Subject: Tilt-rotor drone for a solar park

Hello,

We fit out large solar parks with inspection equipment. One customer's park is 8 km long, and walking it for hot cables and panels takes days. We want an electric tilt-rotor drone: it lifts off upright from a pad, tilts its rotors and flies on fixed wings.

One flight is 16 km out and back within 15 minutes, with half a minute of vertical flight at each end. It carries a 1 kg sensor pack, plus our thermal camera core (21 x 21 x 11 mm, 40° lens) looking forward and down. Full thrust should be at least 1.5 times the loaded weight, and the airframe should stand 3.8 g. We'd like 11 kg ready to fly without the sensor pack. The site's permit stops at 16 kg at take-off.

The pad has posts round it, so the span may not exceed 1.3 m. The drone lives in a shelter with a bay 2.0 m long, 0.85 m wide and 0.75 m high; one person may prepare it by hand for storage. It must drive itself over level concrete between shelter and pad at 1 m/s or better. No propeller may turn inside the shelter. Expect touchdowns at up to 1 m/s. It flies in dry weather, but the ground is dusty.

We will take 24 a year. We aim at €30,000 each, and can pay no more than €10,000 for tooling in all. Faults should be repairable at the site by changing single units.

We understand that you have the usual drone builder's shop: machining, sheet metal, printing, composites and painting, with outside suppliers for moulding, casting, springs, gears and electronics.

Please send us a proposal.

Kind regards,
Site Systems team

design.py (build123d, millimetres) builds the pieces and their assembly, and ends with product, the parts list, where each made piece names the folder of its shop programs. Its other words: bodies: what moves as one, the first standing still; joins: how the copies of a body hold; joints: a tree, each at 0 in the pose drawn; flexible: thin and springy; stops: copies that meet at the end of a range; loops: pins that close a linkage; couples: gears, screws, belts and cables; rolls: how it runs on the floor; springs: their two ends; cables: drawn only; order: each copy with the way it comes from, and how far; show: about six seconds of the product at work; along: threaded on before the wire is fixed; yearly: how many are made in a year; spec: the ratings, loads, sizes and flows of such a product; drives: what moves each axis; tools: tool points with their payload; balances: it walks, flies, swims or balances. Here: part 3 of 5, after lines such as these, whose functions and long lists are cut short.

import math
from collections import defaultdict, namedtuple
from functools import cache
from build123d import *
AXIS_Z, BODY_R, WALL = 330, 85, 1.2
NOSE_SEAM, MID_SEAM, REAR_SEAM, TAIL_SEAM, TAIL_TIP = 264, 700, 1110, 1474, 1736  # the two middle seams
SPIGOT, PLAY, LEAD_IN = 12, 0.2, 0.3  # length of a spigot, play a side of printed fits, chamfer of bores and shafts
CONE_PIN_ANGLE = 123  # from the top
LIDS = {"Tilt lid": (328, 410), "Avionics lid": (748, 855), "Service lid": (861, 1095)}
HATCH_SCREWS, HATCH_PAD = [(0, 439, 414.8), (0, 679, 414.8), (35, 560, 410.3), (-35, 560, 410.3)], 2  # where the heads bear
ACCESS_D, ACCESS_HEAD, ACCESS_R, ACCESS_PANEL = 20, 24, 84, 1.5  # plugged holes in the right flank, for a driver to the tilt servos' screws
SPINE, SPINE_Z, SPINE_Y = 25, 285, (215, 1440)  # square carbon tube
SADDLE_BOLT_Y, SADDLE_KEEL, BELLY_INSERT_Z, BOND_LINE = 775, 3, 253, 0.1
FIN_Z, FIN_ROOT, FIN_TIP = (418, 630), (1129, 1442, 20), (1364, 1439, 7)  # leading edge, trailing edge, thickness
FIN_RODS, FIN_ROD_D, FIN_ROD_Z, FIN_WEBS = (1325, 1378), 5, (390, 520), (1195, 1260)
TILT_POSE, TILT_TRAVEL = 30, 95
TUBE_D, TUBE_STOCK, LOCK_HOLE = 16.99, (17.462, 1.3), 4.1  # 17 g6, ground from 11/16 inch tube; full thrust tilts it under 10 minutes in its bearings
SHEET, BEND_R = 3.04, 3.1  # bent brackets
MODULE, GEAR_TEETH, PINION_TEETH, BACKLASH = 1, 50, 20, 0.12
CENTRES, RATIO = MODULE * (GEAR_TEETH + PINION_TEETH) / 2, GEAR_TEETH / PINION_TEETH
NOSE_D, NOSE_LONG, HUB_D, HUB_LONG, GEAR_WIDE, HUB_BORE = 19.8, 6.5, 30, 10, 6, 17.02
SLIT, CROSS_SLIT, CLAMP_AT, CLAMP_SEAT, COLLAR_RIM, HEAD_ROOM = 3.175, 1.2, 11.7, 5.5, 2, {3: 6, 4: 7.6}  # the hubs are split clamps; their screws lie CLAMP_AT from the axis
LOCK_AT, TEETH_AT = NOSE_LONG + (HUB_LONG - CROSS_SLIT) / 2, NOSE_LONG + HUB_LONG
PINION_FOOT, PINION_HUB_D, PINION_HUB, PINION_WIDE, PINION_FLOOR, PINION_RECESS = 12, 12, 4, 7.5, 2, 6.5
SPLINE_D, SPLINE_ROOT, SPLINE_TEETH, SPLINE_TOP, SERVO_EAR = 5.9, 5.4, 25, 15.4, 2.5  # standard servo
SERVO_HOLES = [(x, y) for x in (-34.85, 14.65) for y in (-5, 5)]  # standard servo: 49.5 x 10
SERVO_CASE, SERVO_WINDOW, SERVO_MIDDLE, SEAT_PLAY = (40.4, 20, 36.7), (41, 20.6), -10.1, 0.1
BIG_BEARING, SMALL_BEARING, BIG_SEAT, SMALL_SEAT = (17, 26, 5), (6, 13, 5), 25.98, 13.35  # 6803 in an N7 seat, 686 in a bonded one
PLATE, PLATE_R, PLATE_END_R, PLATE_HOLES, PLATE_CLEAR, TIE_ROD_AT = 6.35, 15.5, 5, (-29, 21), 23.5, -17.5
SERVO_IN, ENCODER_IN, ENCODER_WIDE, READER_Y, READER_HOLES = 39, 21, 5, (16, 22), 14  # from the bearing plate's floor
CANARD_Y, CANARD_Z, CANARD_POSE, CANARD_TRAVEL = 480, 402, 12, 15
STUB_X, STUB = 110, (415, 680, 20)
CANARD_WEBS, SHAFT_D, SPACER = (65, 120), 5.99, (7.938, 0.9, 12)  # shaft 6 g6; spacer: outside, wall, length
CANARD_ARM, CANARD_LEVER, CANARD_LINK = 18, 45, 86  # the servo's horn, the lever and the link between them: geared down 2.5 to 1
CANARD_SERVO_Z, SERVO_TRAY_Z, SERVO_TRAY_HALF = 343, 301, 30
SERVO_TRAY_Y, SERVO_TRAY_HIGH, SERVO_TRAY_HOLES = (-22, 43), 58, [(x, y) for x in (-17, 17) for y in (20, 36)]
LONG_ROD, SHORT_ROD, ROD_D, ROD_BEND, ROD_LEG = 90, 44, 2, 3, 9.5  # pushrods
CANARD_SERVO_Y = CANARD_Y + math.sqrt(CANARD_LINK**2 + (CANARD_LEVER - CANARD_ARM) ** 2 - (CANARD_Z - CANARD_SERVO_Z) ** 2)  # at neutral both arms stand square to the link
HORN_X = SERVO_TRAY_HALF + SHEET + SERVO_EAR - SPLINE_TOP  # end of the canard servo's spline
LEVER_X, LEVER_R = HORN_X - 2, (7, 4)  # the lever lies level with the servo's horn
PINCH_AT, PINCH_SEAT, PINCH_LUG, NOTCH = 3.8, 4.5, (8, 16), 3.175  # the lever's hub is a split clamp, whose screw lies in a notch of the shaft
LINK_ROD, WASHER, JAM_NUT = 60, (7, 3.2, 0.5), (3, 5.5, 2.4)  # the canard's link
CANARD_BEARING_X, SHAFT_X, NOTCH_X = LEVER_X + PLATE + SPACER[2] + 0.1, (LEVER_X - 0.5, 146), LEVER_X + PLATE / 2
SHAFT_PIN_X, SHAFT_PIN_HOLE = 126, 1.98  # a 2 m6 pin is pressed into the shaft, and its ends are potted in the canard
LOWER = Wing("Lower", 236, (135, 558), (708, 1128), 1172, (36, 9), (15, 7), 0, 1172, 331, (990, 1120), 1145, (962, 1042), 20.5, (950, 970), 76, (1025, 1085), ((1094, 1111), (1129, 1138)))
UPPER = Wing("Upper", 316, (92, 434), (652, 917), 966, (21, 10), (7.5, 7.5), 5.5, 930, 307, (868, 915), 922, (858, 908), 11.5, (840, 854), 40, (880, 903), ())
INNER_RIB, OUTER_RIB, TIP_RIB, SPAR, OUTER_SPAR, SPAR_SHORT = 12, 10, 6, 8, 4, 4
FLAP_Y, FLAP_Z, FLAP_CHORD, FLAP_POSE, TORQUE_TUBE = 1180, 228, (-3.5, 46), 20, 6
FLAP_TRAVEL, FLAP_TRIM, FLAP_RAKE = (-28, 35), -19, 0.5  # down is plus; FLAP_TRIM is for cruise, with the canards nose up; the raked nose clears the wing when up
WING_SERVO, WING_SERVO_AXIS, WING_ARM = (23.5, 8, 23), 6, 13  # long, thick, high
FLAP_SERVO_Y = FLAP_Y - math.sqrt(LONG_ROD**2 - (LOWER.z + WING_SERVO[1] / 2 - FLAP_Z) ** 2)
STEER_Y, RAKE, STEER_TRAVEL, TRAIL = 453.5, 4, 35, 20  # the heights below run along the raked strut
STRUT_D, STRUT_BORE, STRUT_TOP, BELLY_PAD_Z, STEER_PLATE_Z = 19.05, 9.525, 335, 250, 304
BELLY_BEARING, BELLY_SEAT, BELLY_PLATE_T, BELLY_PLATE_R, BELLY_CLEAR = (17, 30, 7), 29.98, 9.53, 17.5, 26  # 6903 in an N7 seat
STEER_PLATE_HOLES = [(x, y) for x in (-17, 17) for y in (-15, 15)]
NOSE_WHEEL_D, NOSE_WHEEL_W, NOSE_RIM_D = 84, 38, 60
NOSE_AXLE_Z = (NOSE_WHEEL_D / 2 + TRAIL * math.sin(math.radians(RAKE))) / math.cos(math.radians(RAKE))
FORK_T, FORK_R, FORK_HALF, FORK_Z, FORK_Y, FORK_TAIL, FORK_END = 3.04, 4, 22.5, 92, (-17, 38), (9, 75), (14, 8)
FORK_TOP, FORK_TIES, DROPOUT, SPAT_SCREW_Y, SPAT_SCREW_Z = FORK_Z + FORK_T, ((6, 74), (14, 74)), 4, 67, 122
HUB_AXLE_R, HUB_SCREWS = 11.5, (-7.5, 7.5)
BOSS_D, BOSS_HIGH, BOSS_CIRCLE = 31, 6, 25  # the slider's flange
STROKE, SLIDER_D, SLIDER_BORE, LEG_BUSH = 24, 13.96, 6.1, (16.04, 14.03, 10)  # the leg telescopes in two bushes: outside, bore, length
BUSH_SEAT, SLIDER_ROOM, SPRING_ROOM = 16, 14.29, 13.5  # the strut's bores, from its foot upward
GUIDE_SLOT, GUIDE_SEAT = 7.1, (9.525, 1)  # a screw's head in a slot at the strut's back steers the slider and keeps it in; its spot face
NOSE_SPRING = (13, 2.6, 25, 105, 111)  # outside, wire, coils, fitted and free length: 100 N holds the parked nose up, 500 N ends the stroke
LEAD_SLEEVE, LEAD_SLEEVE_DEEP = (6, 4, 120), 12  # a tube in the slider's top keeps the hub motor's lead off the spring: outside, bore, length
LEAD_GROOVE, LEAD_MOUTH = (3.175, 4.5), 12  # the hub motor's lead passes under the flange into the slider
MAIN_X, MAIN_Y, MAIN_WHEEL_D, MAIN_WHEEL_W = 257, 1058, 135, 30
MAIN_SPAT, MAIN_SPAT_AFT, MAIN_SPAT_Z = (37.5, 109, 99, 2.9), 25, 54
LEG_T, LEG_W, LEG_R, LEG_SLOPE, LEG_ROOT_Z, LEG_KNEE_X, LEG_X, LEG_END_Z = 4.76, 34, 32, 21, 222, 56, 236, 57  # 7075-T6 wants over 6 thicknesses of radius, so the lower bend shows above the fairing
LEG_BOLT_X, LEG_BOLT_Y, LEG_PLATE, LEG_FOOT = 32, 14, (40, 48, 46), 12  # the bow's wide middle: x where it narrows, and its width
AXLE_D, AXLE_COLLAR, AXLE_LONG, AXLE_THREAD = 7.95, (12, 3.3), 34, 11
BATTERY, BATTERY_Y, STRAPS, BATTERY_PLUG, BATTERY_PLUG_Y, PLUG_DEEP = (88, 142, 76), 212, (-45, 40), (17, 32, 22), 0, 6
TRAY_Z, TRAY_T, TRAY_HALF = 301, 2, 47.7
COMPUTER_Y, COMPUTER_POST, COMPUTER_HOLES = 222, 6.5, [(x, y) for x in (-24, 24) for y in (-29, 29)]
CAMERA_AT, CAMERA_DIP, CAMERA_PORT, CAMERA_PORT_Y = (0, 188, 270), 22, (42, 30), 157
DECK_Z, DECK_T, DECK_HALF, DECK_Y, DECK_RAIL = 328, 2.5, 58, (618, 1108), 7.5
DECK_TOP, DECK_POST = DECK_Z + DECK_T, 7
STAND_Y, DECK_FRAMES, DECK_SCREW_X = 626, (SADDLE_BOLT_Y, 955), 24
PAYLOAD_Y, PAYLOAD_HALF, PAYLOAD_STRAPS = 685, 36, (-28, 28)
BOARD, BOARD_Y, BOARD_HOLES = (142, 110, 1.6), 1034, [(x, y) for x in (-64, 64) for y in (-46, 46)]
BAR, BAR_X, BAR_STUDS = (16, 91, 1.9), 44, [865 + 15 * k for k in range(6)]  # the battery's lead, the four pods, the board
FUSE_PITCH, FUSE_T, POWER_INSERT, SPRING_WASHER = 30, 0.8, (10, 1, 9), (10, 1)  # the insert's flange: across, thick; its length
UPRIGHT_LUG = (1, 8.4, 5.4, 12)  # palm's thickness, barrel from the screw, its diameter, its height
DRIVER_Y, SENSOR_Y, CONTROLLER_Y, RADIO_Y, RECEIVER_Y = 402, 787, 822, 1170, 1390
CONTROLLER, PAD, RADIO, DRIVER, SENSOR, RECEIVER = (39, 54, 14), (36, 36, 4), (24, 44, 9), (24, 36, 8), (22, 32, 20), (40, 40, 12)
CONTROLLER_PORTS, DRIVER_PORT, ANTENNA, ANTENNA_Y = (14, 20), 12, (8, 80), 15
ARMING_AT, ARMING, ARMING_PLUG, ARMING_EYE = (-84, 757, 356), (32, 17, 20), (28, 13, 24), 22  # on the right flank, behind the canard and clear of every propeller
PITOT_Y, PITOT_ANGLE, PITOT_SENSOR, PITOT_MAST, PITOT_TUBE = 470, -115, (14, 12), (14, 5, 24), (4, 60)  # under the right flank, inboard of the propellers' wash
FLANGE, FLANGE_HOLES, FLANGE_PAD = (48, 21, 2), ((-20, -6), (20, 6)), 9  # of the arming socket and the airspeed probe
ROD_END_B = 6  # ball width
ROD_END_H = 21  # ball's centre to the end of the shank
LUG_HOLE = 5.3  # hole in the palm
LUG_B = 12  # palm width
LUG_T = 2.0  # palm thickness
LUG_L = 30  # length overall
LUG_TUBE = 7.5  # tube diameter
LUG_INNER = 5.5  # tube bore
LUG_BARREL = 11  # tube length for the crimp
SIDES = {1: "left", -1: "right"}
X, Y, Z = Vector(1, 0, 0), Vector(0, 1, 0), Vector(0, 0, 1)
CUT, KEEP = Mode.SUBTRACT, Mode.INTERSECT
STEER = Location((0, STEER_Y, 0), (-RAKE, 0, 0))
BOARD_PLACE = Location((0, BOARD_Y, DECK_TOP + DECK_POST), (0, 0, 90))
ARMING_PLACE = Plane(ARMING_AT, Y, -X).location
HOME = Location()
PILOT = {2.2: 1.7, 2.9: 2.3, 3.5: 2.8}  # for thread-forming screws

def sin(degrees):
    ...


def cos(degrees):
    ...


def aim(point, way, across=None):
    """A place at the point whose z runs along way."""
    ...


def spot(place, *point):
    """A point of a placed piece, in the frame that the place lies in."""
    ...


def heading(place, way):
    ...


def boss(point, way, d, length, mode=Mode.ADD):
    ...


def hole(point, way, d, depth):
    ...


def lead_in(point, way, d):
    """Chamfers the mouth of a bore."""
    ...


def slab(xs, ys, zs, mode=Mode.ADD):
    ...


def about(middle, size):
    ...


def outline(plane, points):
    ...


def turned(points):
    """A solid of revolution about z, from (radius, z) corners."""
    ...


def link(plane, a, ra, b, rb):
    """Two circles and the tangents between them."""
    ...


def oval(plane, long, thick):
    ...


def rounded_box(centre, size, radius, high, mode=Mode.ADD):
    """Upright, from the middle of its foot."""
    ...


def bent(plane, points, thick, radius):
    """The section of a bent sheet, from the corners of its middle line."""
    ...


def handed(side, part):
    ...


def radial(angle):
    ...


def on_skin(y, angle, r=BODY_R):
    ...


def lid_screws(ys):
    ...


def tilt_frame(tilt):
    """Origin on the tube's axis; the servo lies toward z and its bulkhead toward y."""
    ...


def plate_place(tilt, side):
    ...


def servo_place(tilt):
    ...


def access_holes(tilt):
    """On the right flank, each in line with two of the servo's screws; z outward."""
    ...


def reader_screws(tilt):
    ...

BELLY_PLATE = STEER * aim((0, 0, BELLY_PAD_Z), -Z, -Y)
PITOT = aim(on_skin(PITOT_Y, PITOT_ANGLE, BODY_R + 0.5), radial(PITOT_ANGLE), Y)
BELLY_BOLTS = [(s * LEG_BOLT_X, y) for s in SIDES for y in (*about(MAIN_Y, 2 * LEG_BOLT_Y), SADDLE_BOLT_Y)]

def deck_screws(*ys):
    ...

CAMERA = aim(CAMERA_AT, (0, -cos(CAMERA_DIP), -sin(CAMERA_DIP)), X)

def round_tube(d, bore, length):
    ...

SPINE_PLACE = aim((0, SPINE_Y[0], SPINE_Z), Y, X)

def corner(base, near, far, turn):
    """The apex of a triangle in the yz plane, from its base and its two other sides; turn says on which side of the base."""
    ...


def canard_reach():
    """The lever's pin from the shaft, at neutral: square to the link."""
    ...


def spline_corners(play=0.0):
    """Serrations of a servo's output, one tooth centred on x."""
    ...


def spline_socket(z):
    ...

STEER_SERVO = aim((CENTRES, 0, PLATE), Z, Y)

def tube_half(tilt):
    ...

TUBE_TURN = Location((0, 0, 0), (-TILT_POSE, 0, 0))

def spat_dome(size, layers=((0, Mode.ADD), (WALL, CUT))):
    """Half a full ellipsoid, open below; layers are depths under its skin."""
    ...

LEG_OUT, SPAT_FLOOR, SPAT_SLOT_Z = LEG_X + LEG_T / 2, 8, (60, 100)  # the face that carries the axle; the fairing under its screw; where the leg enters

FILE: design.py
def make_main_spat(side=1):
    """On the wheel's centre."""
    half_w, leg = MAIN_SPAT[0], LEG_OUT - MAIN_X
    with BuildPart() as spat:
        add(spat_dome(MAIN_SPAT).moved(Location((0, MAIN_SPAT_AFT, MAIN_SPAT_Z - MAIN_WHEEL_D / 2))))
        # The axle's inner screw bears on the leg itself and its head steadies the fairing; the outer screw holds the fairing
        for face, way, bore in ((leg - LEG_T, -1, 7.3), (leg + AXLE_LONG, 1, 4.5)):
            boss((face, 0, 0), X * way, 12, half_w - 1.5 - abs(face))
            hole((face, 0, 0), X * way, bore, half_w)
        hole((leg + AXLE_LONG + SPAT_FLOOR, 0, 0), X, 8.4, half_w)
        slab((-half_w, leg + PLAY), about(0, LEG_W + 2 * PLAY), SPAT_SLOT_Z, CUT)
    return handed(side, spat.part)


def leg_line():
    """Corners of the bow's middle line, (x, z), from its middle to the left wheel."""
    root = LEG_ROOT_Z - LEG_T / 2
    return [(0, root), (LEG_KNEE_X, root), (LEG_X, root - (LEG_X - LEG_KNEE_X) * math.tan(math.radians(LEG_SLOPE))), (LEG_X, LEG_END_Z)]


LEG_MIDDLE = [(LEG_PLATE[0], LEG_PLATE[2] / 2), (LEG_PLATE[1], LEG_W / 2)]
LEG_HOLES = [(x, y - MAIN_Y) for x, y in BELLY_BOLTS if y != SADDLE_BOLT_Y]


def make_main_leg():
    """One bow for both wheels, so that the legs' bending stays in the metal."""
    half = leg_line()[1:]
    edge = [(-x, y) for x, y in reversed(LEG_MIDDLE)] + LEG_MIDDLE
    with BuildPart() as leg:
        extrude(bent(Plane.XZ, [(-x, z) for x, z in reversed(half)] + half, LEG_T, LEG_R), LEG_W / 2, both=True)
        extrude(outline(Plane.XY.offset(LEG_ROOT_Z), edge + [(x, -y) for x, y in reversed(edge)]), LEG_T, dir=-Z)
        for x, y in LEG_HOLES:
            hole((x, y, LEG_ROOT_Z), -Z, 5.5, LEG_T)
        for s in SIDES:
            hole((s * LEG_OUT, 0, MAIN_WHEEL_D / 2), X * -s, 4.5, LEG_T)
    return leg.part


def make_main_axle():
    with BuildPart() as axle:
        add(turned([(1.65, 0), (AXLE_COLLAR[0] / 2, 0), (AXLE_COLLAR[0] / 2, AXLE_COLLAR[1]), (AXLE_D / 2, AXLE_COLLAR[1]), (AXLE_D / 2, AXLE_LONG - LEAD_IN), (AXLE_D / 2 - LEAD_IN, AXLE_LONG), (1.65, AXLE_LONG)]))
        hole((0, 0, 0), Z, 4, AXLE_THREAD)
        hole((0, 0, AXLE_LONG), -Z, 4, AXLE_THREAD)
    return axle.part


STRUT_SHOULDER, STRUT_LOCK_Z = BELLY_PAD_Z - BELLY_PLATE_T, STEER_PLATE_Z + PLATE + LOCK_AT
STRUT_FOOT = FORK_TOP + BOSS_HIGH + STROKE  # it meets the slider's flange at the end of the stroke
GUIDE_Z = STRUT_FOOT + LEG_BUSH[2] + 5
GUIDE_ENDS = (GUIDE_Z + (GUIDE_SLOT - 7) / 2, GUIDE_Z + STROKE + 1)  # centres of the slot's ends; the head rests in the lower one
BUSH_TOP = GUIDE_Z + STROKE + 5 + LEG_BUSH[2]
SLIDER_TOP = BUSH_TOP + 2
STRUT_BORES = [(BUSH_SEAT, BUSH_TOP), (SLIDER_ROOM, SLIDER_TOP + STROKE + 2), (SPRING_ROOM, SLIDER_TOP + NOSE_SPRING[3])]  # diameter, top


def make_nose_strut():
    with BuildPart() as strut:
        add(turned([(STRUT_BORE / 2, STRUT_FOOT), (STRUT_D / 2, STRUT_FOOT), (STRUT_D / 2, STRUT_SHOULDER), (TUBE_D / 2, STRUT_SHOULDER), (TUBE_D / 2, STRUT_TOP - LEAD_IN), (TUBE_D / 2 - LEAD_IN, STRUT_TOP), (STRUT_BORE / 2, STRUT_TOP)]))
        for d, top in STRUT_BORES:
            hole((0, 0, STRUT_FOOT), Z, d, top - STRUT_FOOT)
        lead_in((0, 0, STRUT_FOOT), Z, BUSH_SEAT)
        with BuildSketch(Plane.XZ):
            with Locations((0, sum(GUIDE_ENDS) / 2)):
                SlotCenterToCenter(GUIDE_ENDS[1] - GUIDE_ENDS[0], GUIDE_SLOT, 90)
        extrude(amount=STRUT_D, dir=Y, mode=CUT)
        hole((0, 0, STRUT_LOCK_Z), Y, LOCK_HOLE, STRUT_D)
    return strut.part


BOSS_HOLES = [(BOSS_CIRCLE / 2 * cos(a), BOSS_CIRCLE / 2 * sin(a)) for a in range(45, 360, 90)]
GUIDE_HEAD = Vector(0, SLIDER_D / 2 - GUIDE_SEAT[1], GUIDE_Z)


def make_nose_slider():
    """Its flange is screwed to the fork's crown; its stem runs in the strut's bushes and bears on the spring."""
    r, bore, shoulder = SLIDER_D / 2, SLIDER_BORE / 2, FORK_TOP + BOSS_HIGH
    with BuildPart() as slider:
        add(turned([(LEAD_MOUTH / 2, FORK_TOP), (BOSS_D / 2, FORK_TOP), (BOSS_D / 2, shoulder), (r, shoulder), (r, SLIDER_TOP - LEAD_IN), (r - LEAD_IN, SLIDER_TOP),
                    (bore, SLIDER_TOP), (bore, FORK_TOP + LEAD_MOUTH / 2 - bore)]))
        slab((0, BOSS_D), about(0, LEAD_GROOVE[0]), (FORK_TOP, FORK_TOP + LEAD_GROOVE[1]), CUT)
        hole(GUIDE_HEAD, Y, GUIDE_SEAT[0], r)
        hole(GUIDE_HEAD, -Y, 4, GUIDE_HEAD.Y)
        for x, y in BOSS_HOLES:
            hole((x, y, FORK_TOP), Z, 3, BOSS_HIGH)
    return slider.part


def make_nose_spring():
    outside, wire, _, fitted, _ = NOSE_SPRING
    return round_tube(outside, outside - 2 * wire, fitted)


FORK_TAPER_Z = FORK_Z - FORK_R - 8
FORK_SIDE = [(FORK_Y[0], FORK_TAPER_Z), (TRAIL - FORK_END[0], NOSE_AXLE_Z - FORK_END[1]), (TRAIL + FORK_END[0], NOSE_AXLE_Z - FORK_END[1]), (FORK_Y[1], FORK_TAPER_Z)]
FORK_SIDE_HOLES = [*((y, z, 3.2) for y, z in FORK_TIES), *((TRAIL + y, NOSE_AXLE_Z, 4.5) for y in HUB_SCREWS)]


def make_nose_fork():
    """The hub motor's lead slides up the dropout slot, and is tied outside the cheek, away from the tyre."""
    x, z = FORK_HALF + FORK_T / 2, FORK_Z + FORK_T / 2
    with BuildPart() as fork:
        extrude(bent(Plane.XZ.offset(-FORK_Y[0]), [(-x, 20), (-x, z), (x, z), (x, 20)], FORK_T, FORK_R), FORK_Y[1] - FORK_Y[0], dir=Y)
        extrude(outline(Plane.YZ, [(FORK_Y[0], FORK_TOP), *FORK_SIDE, (FORK_Y[1], FORK_TOP)]), 40, both=True, mode=KEEP)
        slab(about(0, 2 * FORK_TAIL[0]), (FORK_Y[1], FORK_TAIL[1]), (FORK_Z, FORK_TOP))
        for y, z, d in FORK_SIDE_HOLES:
            hole((-40, y, z), X, d, 80)
        hole((-40, TRAIL, NOSE_AXLE_Z), X, DROPOUT, 80)
        slab((-40, 40), about(TRAIL, DROPOUT), (0, NOSE_AXLE_Z), CUT)
        hole((0, SPAT_SCREW_Y, FORK_Z), Z, 3, FORK_T)
        for x, y in BOSS_HOLES:
            hole((x, y, FORK_Z), Z, 3.4, FORK_T)
    return fork.part


def make_hub_motor_stator():
    """Along z; two M4 holes in each end of its hollow axle take the torque."""
    half = [(2, FORK_HALF), (HUB_AXLE_R, FORK_HALF), (HUB_AXLE_R, 13), (24, 13)]
    with BuildPart() as stator:
        add(turned(half + [(r, -z) for r, z in reversed(half)]))
        for x in HUB_SCREWS:
            for s in SIDES:
                hole((x, 0, s * FORK_HALF), Z * -s, 4, 9)
    return stator.part


def make_hub_motor_shell():
    r = NOSE_RIM_D / 2
    half = [(25, 14), (HUB_AXLE_R, 14), (HUB_AXLE_R, 16), (r - 3, 16), (r - 3, 18), (r, 18)]
    return turned(half + [(radius, -z) for radius, z in reversed(half)])


def make_nose_tyre():
    with BuildPart() as tyre:
        add(round_tube(NOSE_WHEEL_D, NOSE_RIM_D, NOSE_WHEEL_W).moved(Location((0, 0, -NOSE_WHEEL_W / 2))))
        fillet(tyre.edges().filter_by(GeomType.CIRCLE).group_by(SortBy.RADIUS)[-1], 1.5)
    return tyre.part


MAIN_RIM_R = 32


def make_main_tyre():
    w, r = MAIN_WHEEL_W / 2, MAIN_WHEEL_D / 2
    with BuildPart() as tyre:
        with BuildSketch(Plane.XZ):
            with BuildLine():
                Polyline((r - w, -w), (MAIN_RIM_R, 2 - w), (MAIN_RIM_R, w - 2), (r - w, w))
                ThreePointArc((r - w, w), (r, 0), (r - w, -w))
            make_face()
        revolve(axis=Axis.Z)
    return tyre.part


def make_main_hub():
    w = MAIN_WHEEL_W / 2
    half = [(4.03, w), (7, w), (7, 2), (MAIN_RIM_R - 3, 2), (MAIN_RIM_R - 3, w - 2), (MAIN_RIM_R, w - 2)]
    return turned(half + [(r, -z) for r, z in reversed(half)])


# ======================================================================== equipment
BAR_Z, BAR_Y, FUSED_X = DECK_TOP + DECK_POST, (BAR_STUDS[0] + BAR_STUDS[-1]) / 2, FUSE_PITCH - BAR_X  # each fuse bridges from the plus bar to a post of its own
BAR_TOP = BAR_Z + BAR[2]
POWER_POSTS = [(s * BAR_X, y, BAR_Z) for s in SIDES for y in BAR_STUDS] + [(FUSED_X, y, BAR_TOP) for y in BAR_STUDS[1:]]  # the tops of their inserts
CABLE_SLOT_Y = 746

def make_deck():
    """On the aircraft's stations, underside on z = 0."""
    top = DECK_T + DECK_POST
    with BuildPart() as deck:
        with BuildSketch():
            with Locations((0, sum(DECK_Y) / 2)):
                RectangleRounded(2 * DECK_HALF, DECK_Y[1] - DECK_Y[0], 4)
            with Locations((0, BOARD_Y)):
                RectangleRounded(80, BOARD[0] - 26, 8, mode=CUT)
            with Locations(*[(s * BAR_X, CABLE_SLOT_Y) for s in SIDES]):
                SlotOverall(34, 12, 90, mode=CUT)
            with Locations(*[(s * PAYLOAD_HALF, PAYLOAD_Y + y) for s in SIDES for y in PAYLOAD_STRAPS]):
                Rectangle(3, 22, mode=CUT)
            with Locations(*deck_screws(STAND_Y, *DECK_FRAMES)):
                Circle(1.7, mode=CUT)
        extrude(amount=DECK_T)
        for s in SIDES:
            slab((s * (DECK_HALF - 2), s * DECK_HALF), (DECK_Y[0] + 4, DECK_Y[1] - 4), (0, DECK_T + DECK_RAIL))
        for y in range(DECK_Y[0] + 25, DECK_Y[1], 70):  # for cable ties
            slab(about(0, 2 * DECK_HALF), about(y, 4), about(DECK_T + 3, 2), CUT)
        for x, y in [tuple(spot(BOARD_PLACE, *at, 0))[:2] for at in BOARD_HOLES]:
            boss((x, y, 0), Z, 7, top)
            hole((x, y, 0), Z, PILOT[2.9], top)
        for x, y, z in POWER_POSTS:
            boss((x, y, 0), Z, POWER_INSERT[0] + 2, z - POWER_INSERT[1] - DECK_Z)
            hole((x, y, 0), Z, 6, z - DECK_Z)
    return deck.part


def make_deck_stand():
    """Sits on the spine under the deck's front end; origin on the spine's top."""
    high, reach = DECK_Z - SPINE_Z - SPINE / 2, DECK_SCREW_X + 4.5
    half = [(SPINE / 2 + 2.5, -10), (SPINE / 2 + 2.5, 2), (reach, high - 9), (reach, high)]
    with BuildPart() as stand:
        extrude(outline(Plane.XZ, half + [(-x, z) for x, z in reversed(half)]), 4.5, both=True)
        slab(about(0, SPINE + PLAY), (-5, 5), (-10, 0), CUT)
        hole((0, -5, high / 2), Y, 22, 10)
        for x, _ in deck_screws(0):
            hole((x, 0, high), -Z, PILOT[2.9], 9)
    return stand.part


def make_bus_bar():
    with BuildPart() as bar:
        with BuildSketch():
            RectangleRounded(*BAR[:2], 2)
            with Locations(*[(0, y - BAR_Y) for y in BAR_STUDS]):
                Circle(LUG_HOLE / 2, mode=CUT)
        extrude(amount=BAR[2])
    return bar.part


def make_regulator_board():
    with BuildPart() as board:
        with BuildSketch():
            Rectangle(*BOARD[:2])
            with Locations(*BOARD_HOLES):
                Circle(1.6, mode=CUT)
        extrude(amount=BOARD[2])
    return board.part


COMPUTER = aim((TRAY_HALF + COMPUTER_POST, COMPUTER_Y, AXIS_Z), X, -Z)
PLUG_SEAT = aim((PLUG_DEEP - BATTERY[0] / 2, BATTERY_PLUG_Y, AXIS_Z - TRAY_Z), -X, Z)  # in the battery's right side


def make_nose_tray():
    """Cantilevers from the spine's end with the battery on top, the computer at its side and the camera beneath."""
    (front, back), under = about(BATTERY_Y, BATTERY[1] + 2 * (PLAY + TRAY_T)), TRAY_Z - TRAY_T
    half = [(TRAY_HALF - 10, front), (TRAY_HALF, front + 24), (TRAY_HALF, back)]
    rib = [(front, TRAY_Z - 1), (front, under - 3), (CAMERA_AT[1] - 5, SPINE_Z - 19), (SPINE_Y[0], SPINE_Z - 14), (SPINE_Y[0], TRAY_Z - 1)]
    with BuildPart() as tray:
        extrude(outline(Plane.XY.offset(under), half + [(-x, y) for x, y in reversed(half)]), TRAY_T, dir=Z)
        slab(about(0, SPINE + 5), (SPINE_Y[0] - 2, back), about(SPINE_Z, SPINE + 5))
        for s in SIDES:
            extrude(outline(Plane.YZ.offset(s * 14.2), rib), 0.8, both=True)
            slab((s * (TRAY_HALF - TRAY_T), s * TRAY_HALF), (front + 24, back), (under, TRAY_Z + 8))
        for y in (front, back - TRAY_T):  # battery's end stops
            slab((-24, 24), (y, y + TRAY_T), (under, TRAY_Z + 12))
        slab((TRAY_HALF - TRAY_T, TRAY_HALF), about(COMPUTER_Y, 70), (under, AXIS_Z + 30))
        for x, y in COMPUTER_HOLES:
            boss(spot(COMPUTER, x, y, 0), -X, 7, COMPUTER_POST)
            hole(spot(COMPUTER, x, y, 0), -X, PILOT[2.9], COMPUTER_POST + TRAY_T)
        with Locations(CAMERA * Location((0, 0, -1.25))):
            Box(28, 26, 2.5)
        hole(CAMERA.position, heading(CAMERA, -Z), 8, 3)
        hole(spot(CAMERA, 0, 0, -14), X, 8, 20)  # the camera's lead
        for y in STRAPS:
            slab(about(0, BATTERY[0] + 3), about(BATTERY_Y + y, 22), (under - 1.6, under), CUT)
            for s in SIDES:
                slab((s * (BATTERY[0] / 2 - 1), s * (BATTERY[0] / 2 + 1.5)), about(BATTERY_Y + y, 22), (under, TRAY_Z), CUT)
        slab(about(0, SPINE + PLAY), (SPINE_Y[0], back), (SPINE_Z - SPINE / 2 - PLAY, SPINE_Z + SPINE / 2), CUT)
    return tray.part


def module(size, radius=2, sockets=()):
    """A bought unit in its case, standing on z = 0; sockets are (x, y, wide, long) on its top."""
    with BuildPart() as unit:
        with BuildSketch():
            RectangleRounded(*size[:2], radius)
        extrude(amount=size[2])
        for x, y, wide, long in sockets:
            slab(about(x, wide), about(y, long), (size[2], size[2] + 3))
            slab(about(x, wide - 2), about(y, long - 2), (size[2] + 1, size[2] + 3), CUT)
    return unit.part


def make_video_computer():
    with BuildPart() as unit:
        add(module((56, 66, 1.6), 3))
        slab((-19, 19), (-22, 22), (1.6, 7))
        for x in range(-18, 19, 6):
            slab(about(x, 2), (-22, 22), (7, 20))
        for s in SIDES:
            slab((-12, 12), (s * 26, s * 32), (1.6, 7))
        for x, y in COMPUTER_HOLES:
            hole((x, y, 0), Z, 3.2, 2)
    return unit.part


def make_thermal_camera():
    with BuildPart() as unit:
        add(module((21, 21, 11), 1.5))
        boss((0, 0, 11), Z, 16, 9)
        hole((0, 0, 19), Z, 12, 1)
    return unit.part


def make_fuse():
    with BuildPart() as fuse:
        extrude(link(Plane.XY, (0, 0), 6, (0, -FUSE_PITCH), 6), FUSE_T)
        slab((-6, 6), about(-FUSE_PITCH / 2, 13), (-1, 6))
        for y in (0, -FUSE_PITCH):
            hole((0, y, 0), Z, LUG_HOLE, FUSE_T)
    return fuse.part


def make_cable_lug():
    end = LUG_L - LUG_B / 2
    with BuildPart() as lug:
        with BuildSketch():
            Circle(LUG_B / 2)
            with Locations((LUG_B / 4, 0)):
                Rectangle(LUG_B / 2 + 0.2, LUG_B)
            Circle(LUG_HOLE / 2, mode=Mode.SUBTRACT)
        extrude(amount=LUG_T)
        with BuildSketch(Plane.YZ.offset(LUG_B / 2)):  # the flat palm opens into the tube
            with Locations((0, LUG_T / 2)):
                RectangleRounded(LUG_B, LUG_T, 0.2 * LUG_T)
        with BuildSketch(Plane.YZ.offset(end - LUG_BARREL)):
            with Locations((0, LUG_TUBE / 2)):
                RectangleRounded(LUG_TUBE, LUG_TUBE, LUG_TUBE / 2 - 0.02)  # as good as round
        loft()
        with BuildSketch(Plane.YZ.offset(end - LUG_BARREL)):
            with Locations((0, LUG_TUBE / 2)):
                Circle(LUG_TUBE / 2)
        extrude(amount=LUG_BARREL)
        with BuildSketch(Plane.YZ.offset(end)):
            with Locations((0, LUG_TUBE / 2)):
                Circle(LUG_INNER / 2)
        extrude(amount=-LUG_BARREL, mode=Mode.SUBTRACT)
        with Locations((end - LUG_BARREL + 1.3, 0, LUG_TUBE)):
            Cylinder(0.8, LUG_TUBE, mode=Mode.SUBTRACT)  # to see that the wire is home
    return lug.part


def make_upright_lug():
    thick, reach, d, high = UPRIGHT_LUG
    with BuildPart() as lug:
        extrude(link(Plane.XY, (0, 0), 5, (reach, 0), d / 2 + 0.3), thick)
        boss((reach, 0, 0), Z, d, high)
        hole((reach, 0, high), -Z, d - 1.2, high - 3)
        hole((0, 0, 0), Z, LUG_HOLE, thick)
    return lug.part


def make_power_insert():
    """The bar or fuse is clamped on its flange, so no nylon lies in the joint."""
    d, thick, length = POWER_INSERT
    return turned([(2.5, 0), (d / 2, 0), (d / 2, -thick), (3, -thick), (3, -length), (2.5, -length)])


def make_terminal_screw():
    """From the underside of its captive spring washer."""
    with BuildPart() as part:
        add(screw("ISO7380 M5x10").moved(Location((0, 0, SPRING_WASHER[1]))))
        boss((0, 0, 0), Z, *SPRING_WASHER)
    return part.part


def make_battery_plug():
    return module(BATTERY_PLUG, 3)


def make_battery():
    with BuildPart() as pack:
        add(module(BATTERY, 3))
        add(make_battery_plug().moved(PLUG_SEAT), mode=CUT)
    return pack.part


def make_flight_controller():
    x, y = CONTROLLER_PORTS
    return module(CONTROLLER, 4, [(0, -y, 30, 6), (0, y, 30, 6), (-x, 0, 5, 22), (x, 0, 5, 22)])


def flange():
    rounded_box((0, 0, 0), FLANGE[:2], 3, FLANGE[2])
    for x, y in FLANGE_HOLES:
        hole((x, y, 0), Z, 3.2, FLANGE[2])


ARMING_FOOT = FLANGE[2] - ARMING[2] / 2  # how deep the plug sits


def make_arming_socket():
    """The flange's underside on z = 0."""
    with BuildPart() as socket:
        flange()
        rounded_box((0, 0, FLANGE[2] - ARMING[2]), ARMING[:2], 3, ARMING[2])
        rounded_box((0, 0, ARMING_FOOT), ARMING_PLUG[:2], 3, ARMING[2], CUT)
    return socket.part


def make_arming_plug():
    """Its ring stands outside the body and takes a gloved finger."""
    with BuildPart() as plug:
        add(module(ARMING_PLUG, 3))
        with Locations(Location((0, 0, ARMING_PLUG[2] + ARMING_EYE / 2 + 1), (90, 0, 0))):
            Torus(ARMING_EYE / 2 + 2.5, 2.5)
    return plug.part


def make_airspeed_probe():
    """Pitot-static tube on a mast, with the pressure sensor under its flange; the tube points to -x."""
    (chord, thick, high), (d, length) = PITOT_MAST, PITOT_TUBE
    with BuildPart() as probe:
        flange()
        boss((0, 0, 0), -Z, *PITOT_SENSOR)
        extrude(oval(Plane.XY, chord, thick), high + d)
        boss((0, 0, high), -X, d, length)
        hole((-length, 0, high), X, 1.5, length / 2)
    return probe.part


def make_radio():
    with BuildPart() as radio:
        add(module(RADIO, 2, [(0, 0, 16, 6)]))
        for s in SIDES:
            boss((0, s * ANTENNA_Y, RADIO[2]), Z, *ANTENNA)
    return radio.part


def make_hole_plug():
    """Snap-in nylon plug; the underside of its head on z = 0."""
    shank, barb, head = ACCESS_D / 2 - 0.05, ACCESS_D / 2 + 0.4, ACCESS_HEAD / 2
    with BuildPart() as plug:
        add(turned([(0, 0), (0, 1.5), (head - 2, 1.5), (head, 1.2), (head, 0), (shank, 0), (shank, -ACCESS_PANEL), (barb, -3.8), (shank - 0.5, -8.7), (shank - 1.2, -8.7), (shank - 1.2, 0)]))
        with Locations((0, 0, -5.2)):
            with PolarLocations(shank, 6):
                Box(5, 2, 8.8, mode=CUT)
    return plug.part


def make_battery_strap():
    with BuildPart() as strap:
        slab(about(0, BATTERY[0] + 2.4), (-10, 10), (-TRAY_T - 1.2, BATTERY[2] + 1.2))
        slab(about(0, BATTERY[0]), (-10, 10), (-TRAY_T, BATTERY[2]), CUT)
    return strap.part


def make_servo_case():
    """Standard servo: the ears' underside on z = 0, the output on the z axis."""
    with BuildPart() as case:
        add(module(SERVO_CASE, 1.6).moved(Location((SERVO_MIDDLE, 0, -26.7))))
        add(module((54.5, SERVO_CASE[1], SERVO_EAR), 1.6).moved(Location((SERVO_MIDDLE, 0, 0))))
        boss((0, 0, 10), Z, 13, 1.6)
        boss((-8, 0, 10), Z, 10, 1.6)
        hole((0, 0, 9.6), Z, SPLINE_D, 2)
        for x, y in SERVO_HOLES:
            hole((x, y, 0), Z, 4.4, SERVO_EAR)
    return case.part


def make_servo_output():
    with BuildPart() as output:
        extrude(outline(Plane.XY.offset(SPLINE_TOP), spline_corners()), 4, dir=-Z)
        boss((0, 0, 9.6), Z, SPLINE_D - 0.05, 2)
        hole((0, 0, SPLINE_TOP), -Z, 3, 4.8)
    return output.part


def make_servo_horn():
    """On the servo's origin, the arm along x."""
    with BuildPart() as arm:
        extrude(link(Plane.XY.offset(SPLINE_TOP - 1), (0, 0), 5, (CANARD_ARM, 0), 3.5), 3)
        boss((0, 0, PINION_FOOT), Z, 10, 3)
        spline_socket(PINION_FOOT)
        hole((0, 0, 0), Z, 3.2, 20)
        hole((CANARD_ARM, 0, 0), Z, 3, 20)
    return arm.part


def make_wing_servo_case():
    """The output leaves on the z axis; the longer end lies at -x."""
    with BuildPart() as case:
        slab((WING_SERVO_AXIS - WING_SERVO[0], WING_SERVO_AXIS), about(0, WING_SERVO[1]), (-WING_SERVO[2], 0))
        fillet(case.edges().filter_by(Axis.Y), 1.8)
        hole((0, 0, 0), -Z, 4, 2)
    return case.part


def make_wing_servo_arm():
    with BuildPart() as arm:
        boss((0, 0, -2), Z, 4, 4)
        extrude(link(Plane.XY.offset(2), (0, 0), 3.2, (WING_ARM, 0), 2.5), 2)
        hole((WING_ARM, 0, 0), Z, ROD_D + 0.1, 5)
    return arm.part


def make_encoder_reader():
    with BuildPart() as reader:
        slab((-4, 4), (READER_Y[1] - 2, READER_Y[1]), about(0, 2 * READER_HOLES + 8))
        slab((-4, 4), READER_Y, (-9, 9))
        for s in SIDES:
            hole((0, 0, s * READER_HOLES), Y, 3.2, READER_Y[1])
    return reader.part


# ======================================================================== standard parts
def bearing_ring(size, outer):
    """The outer ring is drawn with its seals and its row of balls, which runs in the inner ring's track."""
    bore, d, wide = size
    ring = (d - bore) * 0.16
    track = lambda r: [(r, wide / 2 - 1), (r - 0.35, wide / 2 - 0.4), (r - 0.35, wide / 2 + 0.4), (r, wide / 2 + 1)]
    land, lip = bore / 2 + ring, d / 2 - ring
    if not outer:
        return turned([(bore / 2, 0), (land, 0), *track(land), (land, wide), (bore / 2, wide)])
    seal = land + 0.05
    return turned([(lip, 0), (d / 2, 0), (d / 2, wide), (lip, wide), (lip, wide - 0.3), (seal, wide - 0.3), *track(seal)[::-1], (seal, 0.3), (lip, 0.3)])


def screw(name):
    """ISO 4762 cap screw, ISO 7380 button head or pan-head tapping screw, from its name."""
    kind, size = name.split()
    d, length = map(float, size.lstrip("M").split("x"))
    r, high = {"ISO4762": (0.75 * d + 0.5, d), "ISO7380": (0.95 * d, 0.55 * d), "TAPPING": (0.95 * d, 0.83 * d)}[kind]
    head = [(r, high - 0.3), (r - 0.3, high)] if kind == "ISO4762" else [(r, 0.2 * high), (0.8 * r, 0.7 * high), (0.45 * r, high)]
    tip = [(0.1 * d, -length), (d / 2, 0.8 * d - length)] if kind == "TAPPING" else [(0.38 * d, -length), (d / 2, 0.12 * d - length)]
    with BuildPart() as part:
        add(turned([(0, -length), *tip, (d / 2, 0), (r, 0), *head, (0, high)]))
        with BuildSketch(Plane.XY.offset(high)):
            RegularPolygon(d * (0.39 if kind == "ISO4762" else 0.32), 6, major_radius=False)
        extrude(amount=-0.6 * high, mode=CUT)
    return part.part


def nut(d, flats, high):
    with BuildPart() as hexagon:
        with BuildSketch():
            RegularPolygon(flats / 2, 6, major_radius=False)
            Circle(d / 2, mode=CUT)
        extrude(amount=high)
    return hexagon.part


def lock_nut(d, flats, high, whole):
    with BuildPart() as part:
        add(nut(d, flats, high))
        boss((0, 0, high), Z, 0.93 * flats, whole - high)
        hole((0, 0, 0), Z, d, whole)
    return part.part


def insert(d, length):
    return turned([(d / 2, 0), (d / 2 + 0.5, 0), (d / 2 + 0.5, -length), (d / 2, -length)])


def dowel(d, length):
    return turned([(0, 0), (d / 2 - 0.2, 0), (d / 2, 0.2), (d / 2, length - 0.2), (d / 2 - 0.2, length), (0, length)])


def threaded_rod(d, length):
    return turned([(0, 0), (d / 2, 0), (d / 2, 0.12 * d - length), (0.38 * d, -length), (0, -length)])


def outer_spar(wing):
    return wing.x[1] - 2 - wing.fold - SPAR_SHORT


# ======================================================================== where each copy sits, what it moves with and how it goes in
# Every machine screw in metal goes in with medium threadlocker; the inserts are knurled and melted in, listed as pressed
PLACES, BODIES = defaultdict(list), defaultdict(list, airframe=[])
JOINS, JOINTS, STOPS, LOOPS, COUPLES, SPRINGS, DRIVES, ORDER = [], [], [], [], [], [], [], []


def put(name, place=HOME, body="airframe"):
    PLACES[name].append(place)
    copy = f"{name}-{len(PLACES[name])}"
    BODIES[body].append(copy)
    return copy


def listed(vector):
    return [round(v, 5) for v in vector]


def step(copies, way=Z, travel=40):
    return {"put": [copies] if isinstance(copies, str) else copies, "from": listed(way), "travel": travel}


def step_along(copies, *moves):
    return {"put": [copies] if isinstance(copies, str) else copies, "path": [listed(move) for move in moves]}


def group(name, steps):
    """Built aside on the bench; what follows puts it in as "@name"."""
    ORDER.append({"group": name, "steps": steps})
    return "@" + name


def fasten(name, places, body="airframe", travel=20):
    """Screws, nuts or pins, each coming in against its place's z."""
    return [step(put(name, place, body), heading(place, Z), travel) for place in places]


def join(how, first, *others):
    JOINS.extend([first, other, how] for other in others)


def inserts(name, host, places):
    steps = fasten(name, places, travel=12)
    join("press", host, *(s["put"][0] for s in steps))
    return steps


def hinge(name, on, point, axis, moves=None, **more):
    JOINTS.append({"name": name, "type": "hinge", "on": on, "moves": moves or name, "at": listed(point), "axis": listed(axis), **more})


def drive(joint, by, rated, peak, speed):
    DRIVES.append({"joint": joint, "by": by, "rated": rated, "peak": peak, "speed": speed, "brake": False})


def bearing(name, place, site, how, moving):
    rings = [put(f"{name} outer ring", place), put(f"{name} inner ring", place, moving)]
    join(how, site, rings[0])
    return rings


def standard_servo(place, output_place, moving):
    return [put("Servo case", place), put("Servo output", output_place, moving)]


def ear_screws(name, place, from_above):
    way, z = (Z, SERVO_EAR) if from_above else (-Z, 0)
    return fasten(name, [place * aim((x, y, z), way) for x, y in SERVO_HOLES])


def geared_servo(joint, place):
    """Servo and pinion, joined on the bench; 3.2 N m at stall, a third of it for good, 2.5 to 1 at 90% efficiency."""
    body = joint + " pinion"
    in_mesh = place * Location((0, 0, 0), (0, 0, 180 / PINION_TEETH))
    unit, pinion = standard_servo(place, in_mesh, body), put("Pinion", in_mesh * Location((0, 0, PINION_FOOT)), body)
    hinge(body, "airframe", place.position, heading(place, Z))
    drive(joint, unit, 2.4, 7.2, 180)
    return pinion, group(joint + " servo", [step(unit), step(pinion, heading(place, Z), 15), *fasten("Cap screw M3x6", [place * Location((0, 0, SPLINE_TOP + PINION_FLOOR))], body)])


def clamp_screw(hub_place, body):
    return fasten("Cap screw M3x12", [hub_place * aim((CLAMP_AT, -CLAMP_SEAT, LOCK_AT), -Y)], body)


def gear_screws(hub_place, body):
    return fasten("Cap screw M4x8", [hub_place * aim((0, -HUB_D / 2, LOCK_AT), -Y)], body) + clamp_screw(hub_place, body)


def bearing_plate(name, place, moving):
    plate = put("Bearing plate", place)
    rings = bearing("Bearing 6803", place, plate, "press", moving)
    unit = group(name, [step(plate), step(rings, heading(place, -Z), 10)])
    ORDER.extend([step(unit, heading(place, Z), 45), *fasten("Tapping screw 2.9x13", [place * Location((x, 0, PLATE)) for x in PLATE_HOLES], travel=45)])


def flanged_unit(name, place):
    return [step(put(name, place), heading(place, Z), 30), *fasten("Tapping screw 2.9x9.5", [place * Location((x, y, FLANGE[2])) for x, y in FLANGE_HOLES])]


def linkage(joint, pins, bar_x, keeper_x, legs, long, way_out):
    """A pushrod from the servo's arm to the surface's horn, which stay parallel; pins are (y, z)."""
    start, end = (Vector(bar_x, *pin) for pin in pins)
    body = joint + " rod"
    rod = put("Long pushrod" if long else "Short pushrod", aim(start, legs, end - start), body)
    hinge(body, joint + " servo", start, X)
    LOOPS.append({"between": [body, joint], "at": listed(end), "axis": listed(X)})
    keepers = [put("Rod retainer", aim((keeper_x, *pin), legs), body) for pin in pins]
    join("press", rod, *keepers)
    return [step(rod, -legs, 10), *(step_along(keeper, *way_out) for keeper in keepers)]


def wing_servo(joint, base, host, side, face_x, axis, aft, pivot, arm):
    """A thin servo bonded into its pocket: the step that puts it in, and those that link it."""
    point = Vector(side * face_x, *axis)
    unit = [put("Wing servo case", aim(point, X * side, Y * -aft), base), put("Wing servo arm", aim(point, X * side, Z * arm), joint + " servo")]
    join("glue", host, unit[0])
    hinge(joint + " servo", base, point, X)
    drive(joint, unit, 0.17, 0.5, 600)
    pins = [(y, z + arm * WING_ARM) for y, z in (axis, pivot)]
    return step_along(unit, Z * -20, Y * 40), linkage(joint, pins, side * (face_x + 4.3 + ROD_BEND), side * (face_x + 1.7), X * -side, arm < 0, (X * (-side * 4.5), Z * (arm * 25)))


def lid_places(name, r=BODY_R):
    return [aim(on_skin(y, angle, r), radial(angle)) for y, angle in lid_screws(LIDS[name])]


def cone_places(y, r=BODY_R):
    return [aim(on_skin(y, s * CONE_PIN_ANGLE, r), radial(s * CONE_PIN_ANGLE)) for s in SIDES]


def fit_front_section():
    section = put("Front section")
    seats = lid_places("Tilt lid", BODY_R - WALL) + cone_places(NOSE_SEAM - SPIGOT / 2, BODY_R - WALL - PLAY) + [Location((x, y, z - HATCH_PAD)) for x, y, z in HATCH_SCREWS]
    spine = put("Spine", SPINE_PLACE)
    driver = put("Wheel driver", Location((0, DRIVER_Y, SPINE_Z + SPINE / 2)))
    join("glue", spine, section)
    join("glue", spine, driver)  # double-sided tape
    ORDER.extend([step(section), *inserts("Insert M3", section, seats), step(spine, Y, 520), step_along(driver, Z * 20, Y * 340), *flanged_unit("Airspeed probe", PITOT)])


def fit_nose_gear():
    body, up = "steering", heading(STEER, Z)
    belly = put("Belly plate", BELLY_PLATE)
    rings = bearing("Bearing 6903", BELLY_PLATE * Location((0, 0, BELLY_PLATE_T - BELLY_BEARING[2])), belly, "press", body)
    ORDER.extend([step(group("belly plate", [step(belly), step(rings, -up, 10)]), -up, 45), *fasten("Tapping screw 2.9x16", [BELLY_PLATE * Location((x, 0, BELLY_PLATE_T)) for x in PLATE_HOLES], travel=45)])
    top = STEER * Location((0, 0, STEER_PLATE_Z))
    plate = put("Steering plate", top)
    rings = bearing("Bearing 6803", top * Location((0, 0, PLATE - BIG_BEARING[2])), plate, "press", body)
    pinion, servo = geared_servo(body, top * STEER_SERVO)
    unit = group("steering drive", [step(plate), step(rings, up, 10), step(servo, up, 45), *ear_screws("Button screw M3x8", top * STEER_SERVO, True)])
    ORDER.extend([step_along(unit, Z * 8, Y * 300), *fasten("Tapping screw 2.9x13", [top * Location((x, y, PLATE)) for x, y in STEER_PLATE_HOLES], travel=130)])
    site = top * aim((0, 0, PLATE), Z, -X)
    gear = put("Gear", site, body)
    ORDER.append(step_along(gear, up * 16, Y * 260))
    # Fork, hub motor and fairing are built onto the slider; the strut goes over it and its spring, and the guide screw goes in with the leg pressed shut a little
    sprung, on_axis = "nose leg", lambda z: STEER * Location((0, 0, z))
    fork, slider, strut = put("Nose fork", STEER, sprung), put("Nose slider", STEER, sprung), put("Nose strut", STEER, body)
    bushes, spring = [put("Strut bush", on_axis(z), body) for z in (BUSH_TOP - LEG_BUSH[2], STRUT_FOOT)], put("Nose spring", on_axis(SLIDER_TOP), body)
    guide, sleeve = put("Cap screw M4x5", STEER * aim(GUIDE_HEAD, Y), sprung), put("Lead sleeve", on_axis(SLIDER_TOP - LEAD_SLEEVE_DEEP), sprung)
    join("glue", slider, sleeve)
    join("press", strut, *bushes)
    join("clamp", gear, strut)
    axle = STEER * aim((0, TRAIL, NOSE_AXLE_Z), X, Y)
    motor, tyre = [put("Hub motor stator", axle, sprung), put("Hub motor shell", axle, "nose wheel")], put("Nose tyre", axle, "nose wheel")
    join("glue", motor[1], tyre)
    wheel, barrel = group("nose wheel", [step(motor), step(tyre, X, 45)]), group("nose strut", [step(strut), *(step(bush, -up, 60) for bush in bushes)])
    leg = group(sprung, [
        step(fork), step(slider, up, 10), *fasten("Button screw M3x8", [STEER * aim((x, y, FORK_Z), -Z) for x, y in BOSS_HOLES], sprung, 70),
        step(wheel, -up, 65), *fasten("Button screw M4x10", [axle * aim((x, 0, s * (FORK_HALF + FORK_T)), Z * s) for x in HUB_SCREWS for s in SIDES], sprung),
        step(put("Nose spat", STEER, sprung), up, 170), *fasten("Button screw M3x30", [STEER * Location((0, SPAT_SCREW_Y, SPAT_SCREW_Z))], sprung, 45),
        step(sleeve, up, 20), step(spring, up, 115), step(barrel, up, 180), step(guide, heading(STEER, Y), 15)])
    ORDER.extend([step(leg, -up, 110), *gear_screws(site, body)])
    hinge(body, "airframe", STEER.position, up, range=[-STEER_TRAVEL, STEER_TRAVEL])
    COUPLES.append({"follows": body + " pinion", "drive": body, "ratio": -RATIO, "between": [pinion, gear]})
    JOINTS.append({"name": sprung, "type": "slide", "on": body, "moves": sprung, "at": listed(on_axis(GUIDE_Z).position), "axis": listed(up), "range": [0, STROKE]})
    STOPS.extend([{"joint": sprung, "at": 0, "between": [guide, strut]}, {"joint": sprung, "at": STROKE, "between": [slider, strut]}])
    SPRINGS.append({"copy": spring, "from": [sprung, listed(on_axis(SLIDER_TOP).position)], "to": [body, listed(on_axis(STRUT_BORES[-1][1]).position)]})
    hinge("nose wheel", sprung, axle.position, X)
    drive("nose wheel", motor, 0.5, 1.5, 2000)


def canard_servo_place(side):
    return aim((side * (HORN_X + SPLINE_TOP), CANARD_SERVO_Y, CANARD_SERVO_Z), X * -side, -Y)


def canard_link(joint, side, pins):
    """Two rod ends, locked by nuts on a threaded rod, from the servo's horn to the lever; half a turn trims it by 0.25."""
    body, inward = joint + " link", X * -side
    ends = [Vector(side * (LEVER_X - WASHER[2] - ROD_END_B / 2), *pin) for pin in pins]
    along = (ends[1] - ends[0]).normalized()
    steps, screws = [step(put("Link rod", aim(ends[0] + along * ((CANARD_LINK + LINK_ROD) / 2), along), body))], []
    for end, way, carrier in zip(ends, (along, -along), (joint + " servo", joint)):
        place = aim(end, -way, way.cross(inward))
        steps.append(step(put("Nut M3", aim(end + way * ROD_END_H, way), body), -way, 12))
        steps.append(step([put("Rod end body", place, body), put("Rod end ball", place, carrier)], -way, 12))
        ORDER.extend(fasten("Washer M3", [aim(end - inward * (ROD_END_B / 2 + WASHER[2]), inward)], carrier, 5))
        screws += fasten("Button screw M3x10", [aim(end + inward * (ROD_END_B / 2), inward)], carrier, 12)
    ORDER.extend([step_along(group(body, steps), inward * 5, Y * 70, Z * 100), *screws])
    hinge(body, joint + " servo", ends[0], X)
    LOOPS.append({"between": [body, joint], "at": listed(ends[1]), "axis": listed(X)})


def fit_canard_drives():
    pose = Location((0, CANARD_Y, CANARD_Z), (-CANARD_POSE, 0, 0))
    axis, lever_pin = Vector(0, CANARD_SERVO_Y, CANARD_SERVO_Z), spot(pose, 0, *canard_reach())
    reach = corner(lever_pin - axis, CANARD_ARM, CANARD_LINK, 1)
    tray = Location((0, CANARD_SERVO_Y, SERVO_TRAY_Z))
    bench, later = [step(put("Canard servo tray", tray))], []
    for side, hand in SIDES.items():
        joint, place = f"{hand} canard", canard_servo_place(side)
        to_the_rod = aim(place.position, X * -side, reach)
        unit, arm = standard_servo(place, to_the_rod, joint + " servo"), put("Servo horn", to_the_rod, joint + " servo")
        bench += [step(unit, X * side, 45), *ear_screws("Button screw M3x6", place, False)]
        bench += [step_along(arm, X * (-side * 7), Z * 40), *fasten("Cap screw M3x6", [place * Location((0, 0, SPLINE_TOP + 2))], joint + " servo", 10)]
        inner, outer = (bearing("Bearing 686", aim((side * x, CANARD_Y, CANARD_Z), X * side), "Front section-1", "glue", joint) for x in (CANARD_BEARING_X, STUB_X - SMALL_BEARING[2]))
        later += [step_along(inner, X * (-side * 6), Z * -4, X * (side * (6 - CANARD_BEARING_X)), Z * 45), step(outer, X * side, 15)]
        hinge(joint, "airframe", pose.position, -X, range=[-CANARD_TRAVEL - CANARD_POSE, CANARD_TRAVEL - CANARD_POSE])
        hinge(joint + " servo", "airframe", place.position, X)
        drive(joint, unit, 2.4, 7.6, 180)  # the servo's 1.0 and 3.2 N m, 2.5 to 1 at 95% efficiency
    ORDER.extend([step_along(group("canard servos", bench), Z * 2, Y * 220), *fasten("Tapping screw 2.9x9.5", [tray * Location((x, y, SHEET)) for x, y in SERVO_TRAY_HOLES], travel=130), *later])
    for side, hand in SIDES.items():
        joint, place = f"{hand} canard", pose * Location((0, 0, 0), (0, 90 - 90 * side, 0))
        lever, spacer = put("Canard lever", pose * Location((side * NOTCH_X, 0, 0)), joint), put("Canard spacer", place * aim((LEVER_X + PLATE, 0, 0), X), joint)
        canard, shaft = put("Canard", place, joint), put("Canard shaft", place, joint)
        pin = put("Dowel 2x12", pose * Location((side * SHAFT_PIN_X, 0, -6)), joint)
        join("press", shaft, pin)
        join("glue", canard, shaft, pin)
        join("clamp", lever, shaft)
        ORDER.extend([step_along(spacer, X * (-side * SPACER[2]), Z * 30), step(lever, Z, 70)])
        ORDER.extend([step(group(joint, [step(canard), step(shaft, X * -side, 45), step(pin, heading(pose, Z), 30)]), X * side, 110)])
        ORDER.extend(fasten("Button screw M3x12", [pose * Location((side * NOTCH_X, PINCH_AT, PINCH_SEAT))], joint, 30))
        canard_link(joint, side, [(point.Y, point.Z) for point in (axis + reach, lever_pin)])

def fit_tilt_drive(tilt):
    body, frame = f"{tilt.name.lower()} tilt", tilt_frame(tilt)
    out = heading(frame, -Y)
    ORDER.extend([step(put("Encoder reader", frame * Location((ENCODER_IN - tilt.floor, 0, 0))), out, 250), *fasten("Tapping screw 2.9x9.5", [aim(p + out * 2, out) for p in reader_screws(tilt)], travel=250)])
    for side, hand in SIDES.items():
        bearing_plate(f"{body} {hand} plate", plate_place(tilt, side), body)
    gear_seat, collar_seat = frame * aim((tilt.floor, 0, 0), -X, Z), frame * aim((-tilt.floor, 0, 0), X, -Z)
    gear, collar = put("Gear", gear_seat, body), put("Shaft collar", collar_seat, body)
    magnet, tube = put("Encoder ring", collar_seat * Location((0, 0, TEETH_AT + COLLAR_RIM)), body), put(f"{tilt.name} tilt tube", frame * TUBE_TURN, body)
    join("glue", collar, magnet)
    join("clamp", gear, tube)
    join("clamp", collar, tube)
    ORDER.extend([step_along(gear, X * -8, out * 250), step_along(group(body + " collar", [step(collar), step(magnet, X, 10)]), X * 8, out * 250)])
    ORDER.extend([step(tube, X, 2 * tube_half(tilt)), *gear_screws(gear_seat, body), *clamp_screw(collar_seat, body)])
    place = servo_place(tilt)
    pinion, servo = geared_servo(body, place)
    ORDER.extend([step_along(servo, X * -22.5, out * 270), *ear_screws("Tapping screw 3.5x13", place, False)])
    plugs = fasten("Hole plug", access_holes(tilt))
    join("snap", f"{tilt.name} section-1", *(s["put"][0] for s in plugs))
    ORDER.extend(plugs)
    hinge(body, "airframe", frame.position, -X, range=[-TILT_POSE, TILT_TRAVEL - TILT_POSE])
    COUPLES.append({"follows": body + " pinion", "drive": body, "ratio": RATIO, "between": [pinion, gear]})


def fit_middle_section():
    section = put("Middle section")
    seats = [p for name in ("Avionics lid", "Service lid") for p in lid_places(name, BODY_R - WALL)]
    steps = [step(section), *inserts("Insert M3", section, seats), *inserts("Insert M5", section, [aim((x, y, BELLY_INSERT_Z), -Z) for x, y in BELLY_BOLTS])]
    ORDER.append(step(group("middle section", steps), Y, SPINE_Y[1] - MID_SEAM + 10))
    saddle = put("Saddle", Location((0, 0, LOWER.z)))
    join("glue", section, "Spine-1", "Front section-1", saddle)
    ORDER.extend([step(saddle, -Z, 60), *fasten("Button screw M5x25", [aim((x, y, LOWER.z), -Z) for x, y in BELLY_BOLTS if y == SADDLE_BOLT_Y], travel=35)])
    for wing, host, way, travel in ((LOWER, saddle, -Z, 30), (UPPER, section, X, 420)):
        for y in wing.spars:
            spar = put(f"{wing.name} spar", aim((SPAR_SHORT - wing.fold, y, wing.z + SPAR / 2), X, Y))
            join("glue", host, spar)
            ORDER.append(step(spar, way, travel))
    ORDER.extend([step(put("Main leg", Location((0, MAIN_Y, 0))), -Z, 20), *fasten("Button screw M5x45", [aim((x, MAIN_Y + y, LEG_ROOT_Z - LEG_T), -Z) for x, y in LEG_HOLES], travel=55)])


def fit_main_gear(side):
    body, turn = f"{SIDES[side]} wheel", Location((0, MAIN_Y, 0), (0, 0, 90 - 90 * side))
    centre, axle = Location((side * MAIN_X, MAIN_Y, MAIN_WHEEL_D / 2)), turn * aim((LEG_OUT, 0, MAIN_WHEEL_D / 2), X)
    on_axle = axle * Location((0, 0, AXLE_COLLAR[1] + 0.3 + MAIN_WHEEL_W / 2))
    wheel = [put("Main hub", on_axle, body), put("Main tyre", on_axle, body)]
    unit = group(body, [step(put("Main axle", axle)), step(wheel, X * side, 40)])
    ORDER.extend([step(put(f"Main spat {SIDES[side]}", centre), -Z, 115), step(unit, -Z, 90)])
    ORDER.extend([*fasten("Cap screw M4x12", [axle * aim((0, 0, -LEG_T), -Z)], travel=35), *fasten("Button screw M4x16", [axle * Location((0, 0, AXLE_LONG + SPAT_FLOOR))], travel=35)])
    hinge(body, "airframe", on_axle.position, X)


def fit_deck():
    stand, deck = put("Deck stand", Location((0, STAND_Y, SPINE_Z + SPINE / 2))), put("Deck", Location((0, 0, DECK_Z)))
    join("glue", "Spine-1", stand)
    on_top = lambda x, y, z=0: Location((x, y, DECK_TOP + z))
    steps = [step(deck), *inserts("Power insert", deck, [Location(at) for at in POWER_POSTS])]
    steps += [step(put("Bus bar", Location((s * BAR_X, BAR_Y, BAR_Z)))) for s in SIDES]
    steps += [step(put("Board fuse" if y == BAR_STUDS[-1] else "Pod fuse", Location((-BAR_X, y, BAR_TOP), (0, 0, 90)))) for y in BAR_STUDS[1:]]
    steps += [step(put("Cable lug", Location((s * BAR_X, BAR_STUDS[0], BAR_TOP), (0, 0, -90)))) for s in SIDES]
    steps += fasten("Terminal screw", [Location((s * BAR_X, BAR_STUDS[0], BAR_TOP + LUG_T)) for s in SIDES] + [Location((-BAR_X, y, BAR_TOP + FUSE_T)) for y in BAR_STUDS[1:]])
    steps += [step(put("Regulator board", BOARD_PLACE)), *fasten("Tapping screw 2.9x9.5", [BOARD_PLACE * Location((x, y, BOARD[2])) for x, y in BOARD_HOLES])]
    units = [put(name, on_top(*at)) for name, at in (("Damping pad", (0, CONTROLLER_Y)), ("Current sensor", (BAR_X, SENSOR_Y)))]
    controller = put("Flight controller", on_top(0, CONTROLLER_Y, PAD[2]))
    join("glue", deck, *units)  # double-sided tape, so that a unit can be changed
    join("glue", units[0], controller)
    steps += [*map(step, units), step(controller)]
    ORDER.extend([step(stand, Z, 130), step_along(group("deck", steps), Z * 1, Y * 520)])
    ORDER.extend(fasten("Tapping screw 2.9x9.5", [on_top(*at) for at in deck_screws(STAND_Y, *DECK_FRAMES)], travel=100))
    radio = put("Radio", Location((0, RADIO_Y, SPINE_Z + SPINE / 2)))
    join("glue", "Spine-1", radio)  # double-sided tape
    ORDER.extend([*flanged_unit("Arming socket", ARMING_PLACE), step(radio)])


def outlet(y, plus):
    """Where a branch's lug lies: on its fuse's post, or on the minus bar."""
    return Location((FUSED_X, y, BAR_TOP + FUSE_T)) if plus else Location((BAR_X, y, BAR_TOP), (0, 0, 180))


def fit_rear_section():
    section = put("Rear section")
    steps = [step(section), *inserts("Insert M3", section, cone_places(TAIL_SEAM + SPIGOT / 2, BODY_R - WALL - PLAY))]
    ORDER.append(step(group("rear section", steps), Y, SPINE_Y[1] - REAR_SEAM + 10))
    rods, fin = [put("Fin rod", Location((0, y, FIN_ROD_Z[0]))) for y in FIN_RODS], put("Fin", Location((0, 0, FIN_Z[0])))
    join("glue", section, "Spine-1", "Middle section-1", fin, *rods)
    join("glue", fin, *rods)
    ORDER.extend([step(rods), step(fin, Z, 120)])


FLAP_PLACE = Location((0, FLAP_Y, FLAP_Z), (-FLAP_POSE, 0, 0))
FLAP_RANGE = [angle - FLAP_POSE for angle in FLAP_TRAVEL]
FLAP_SERVO = (FLAP_SERVO_Y, LOWER.z + WING_SERVO[1] / 2)
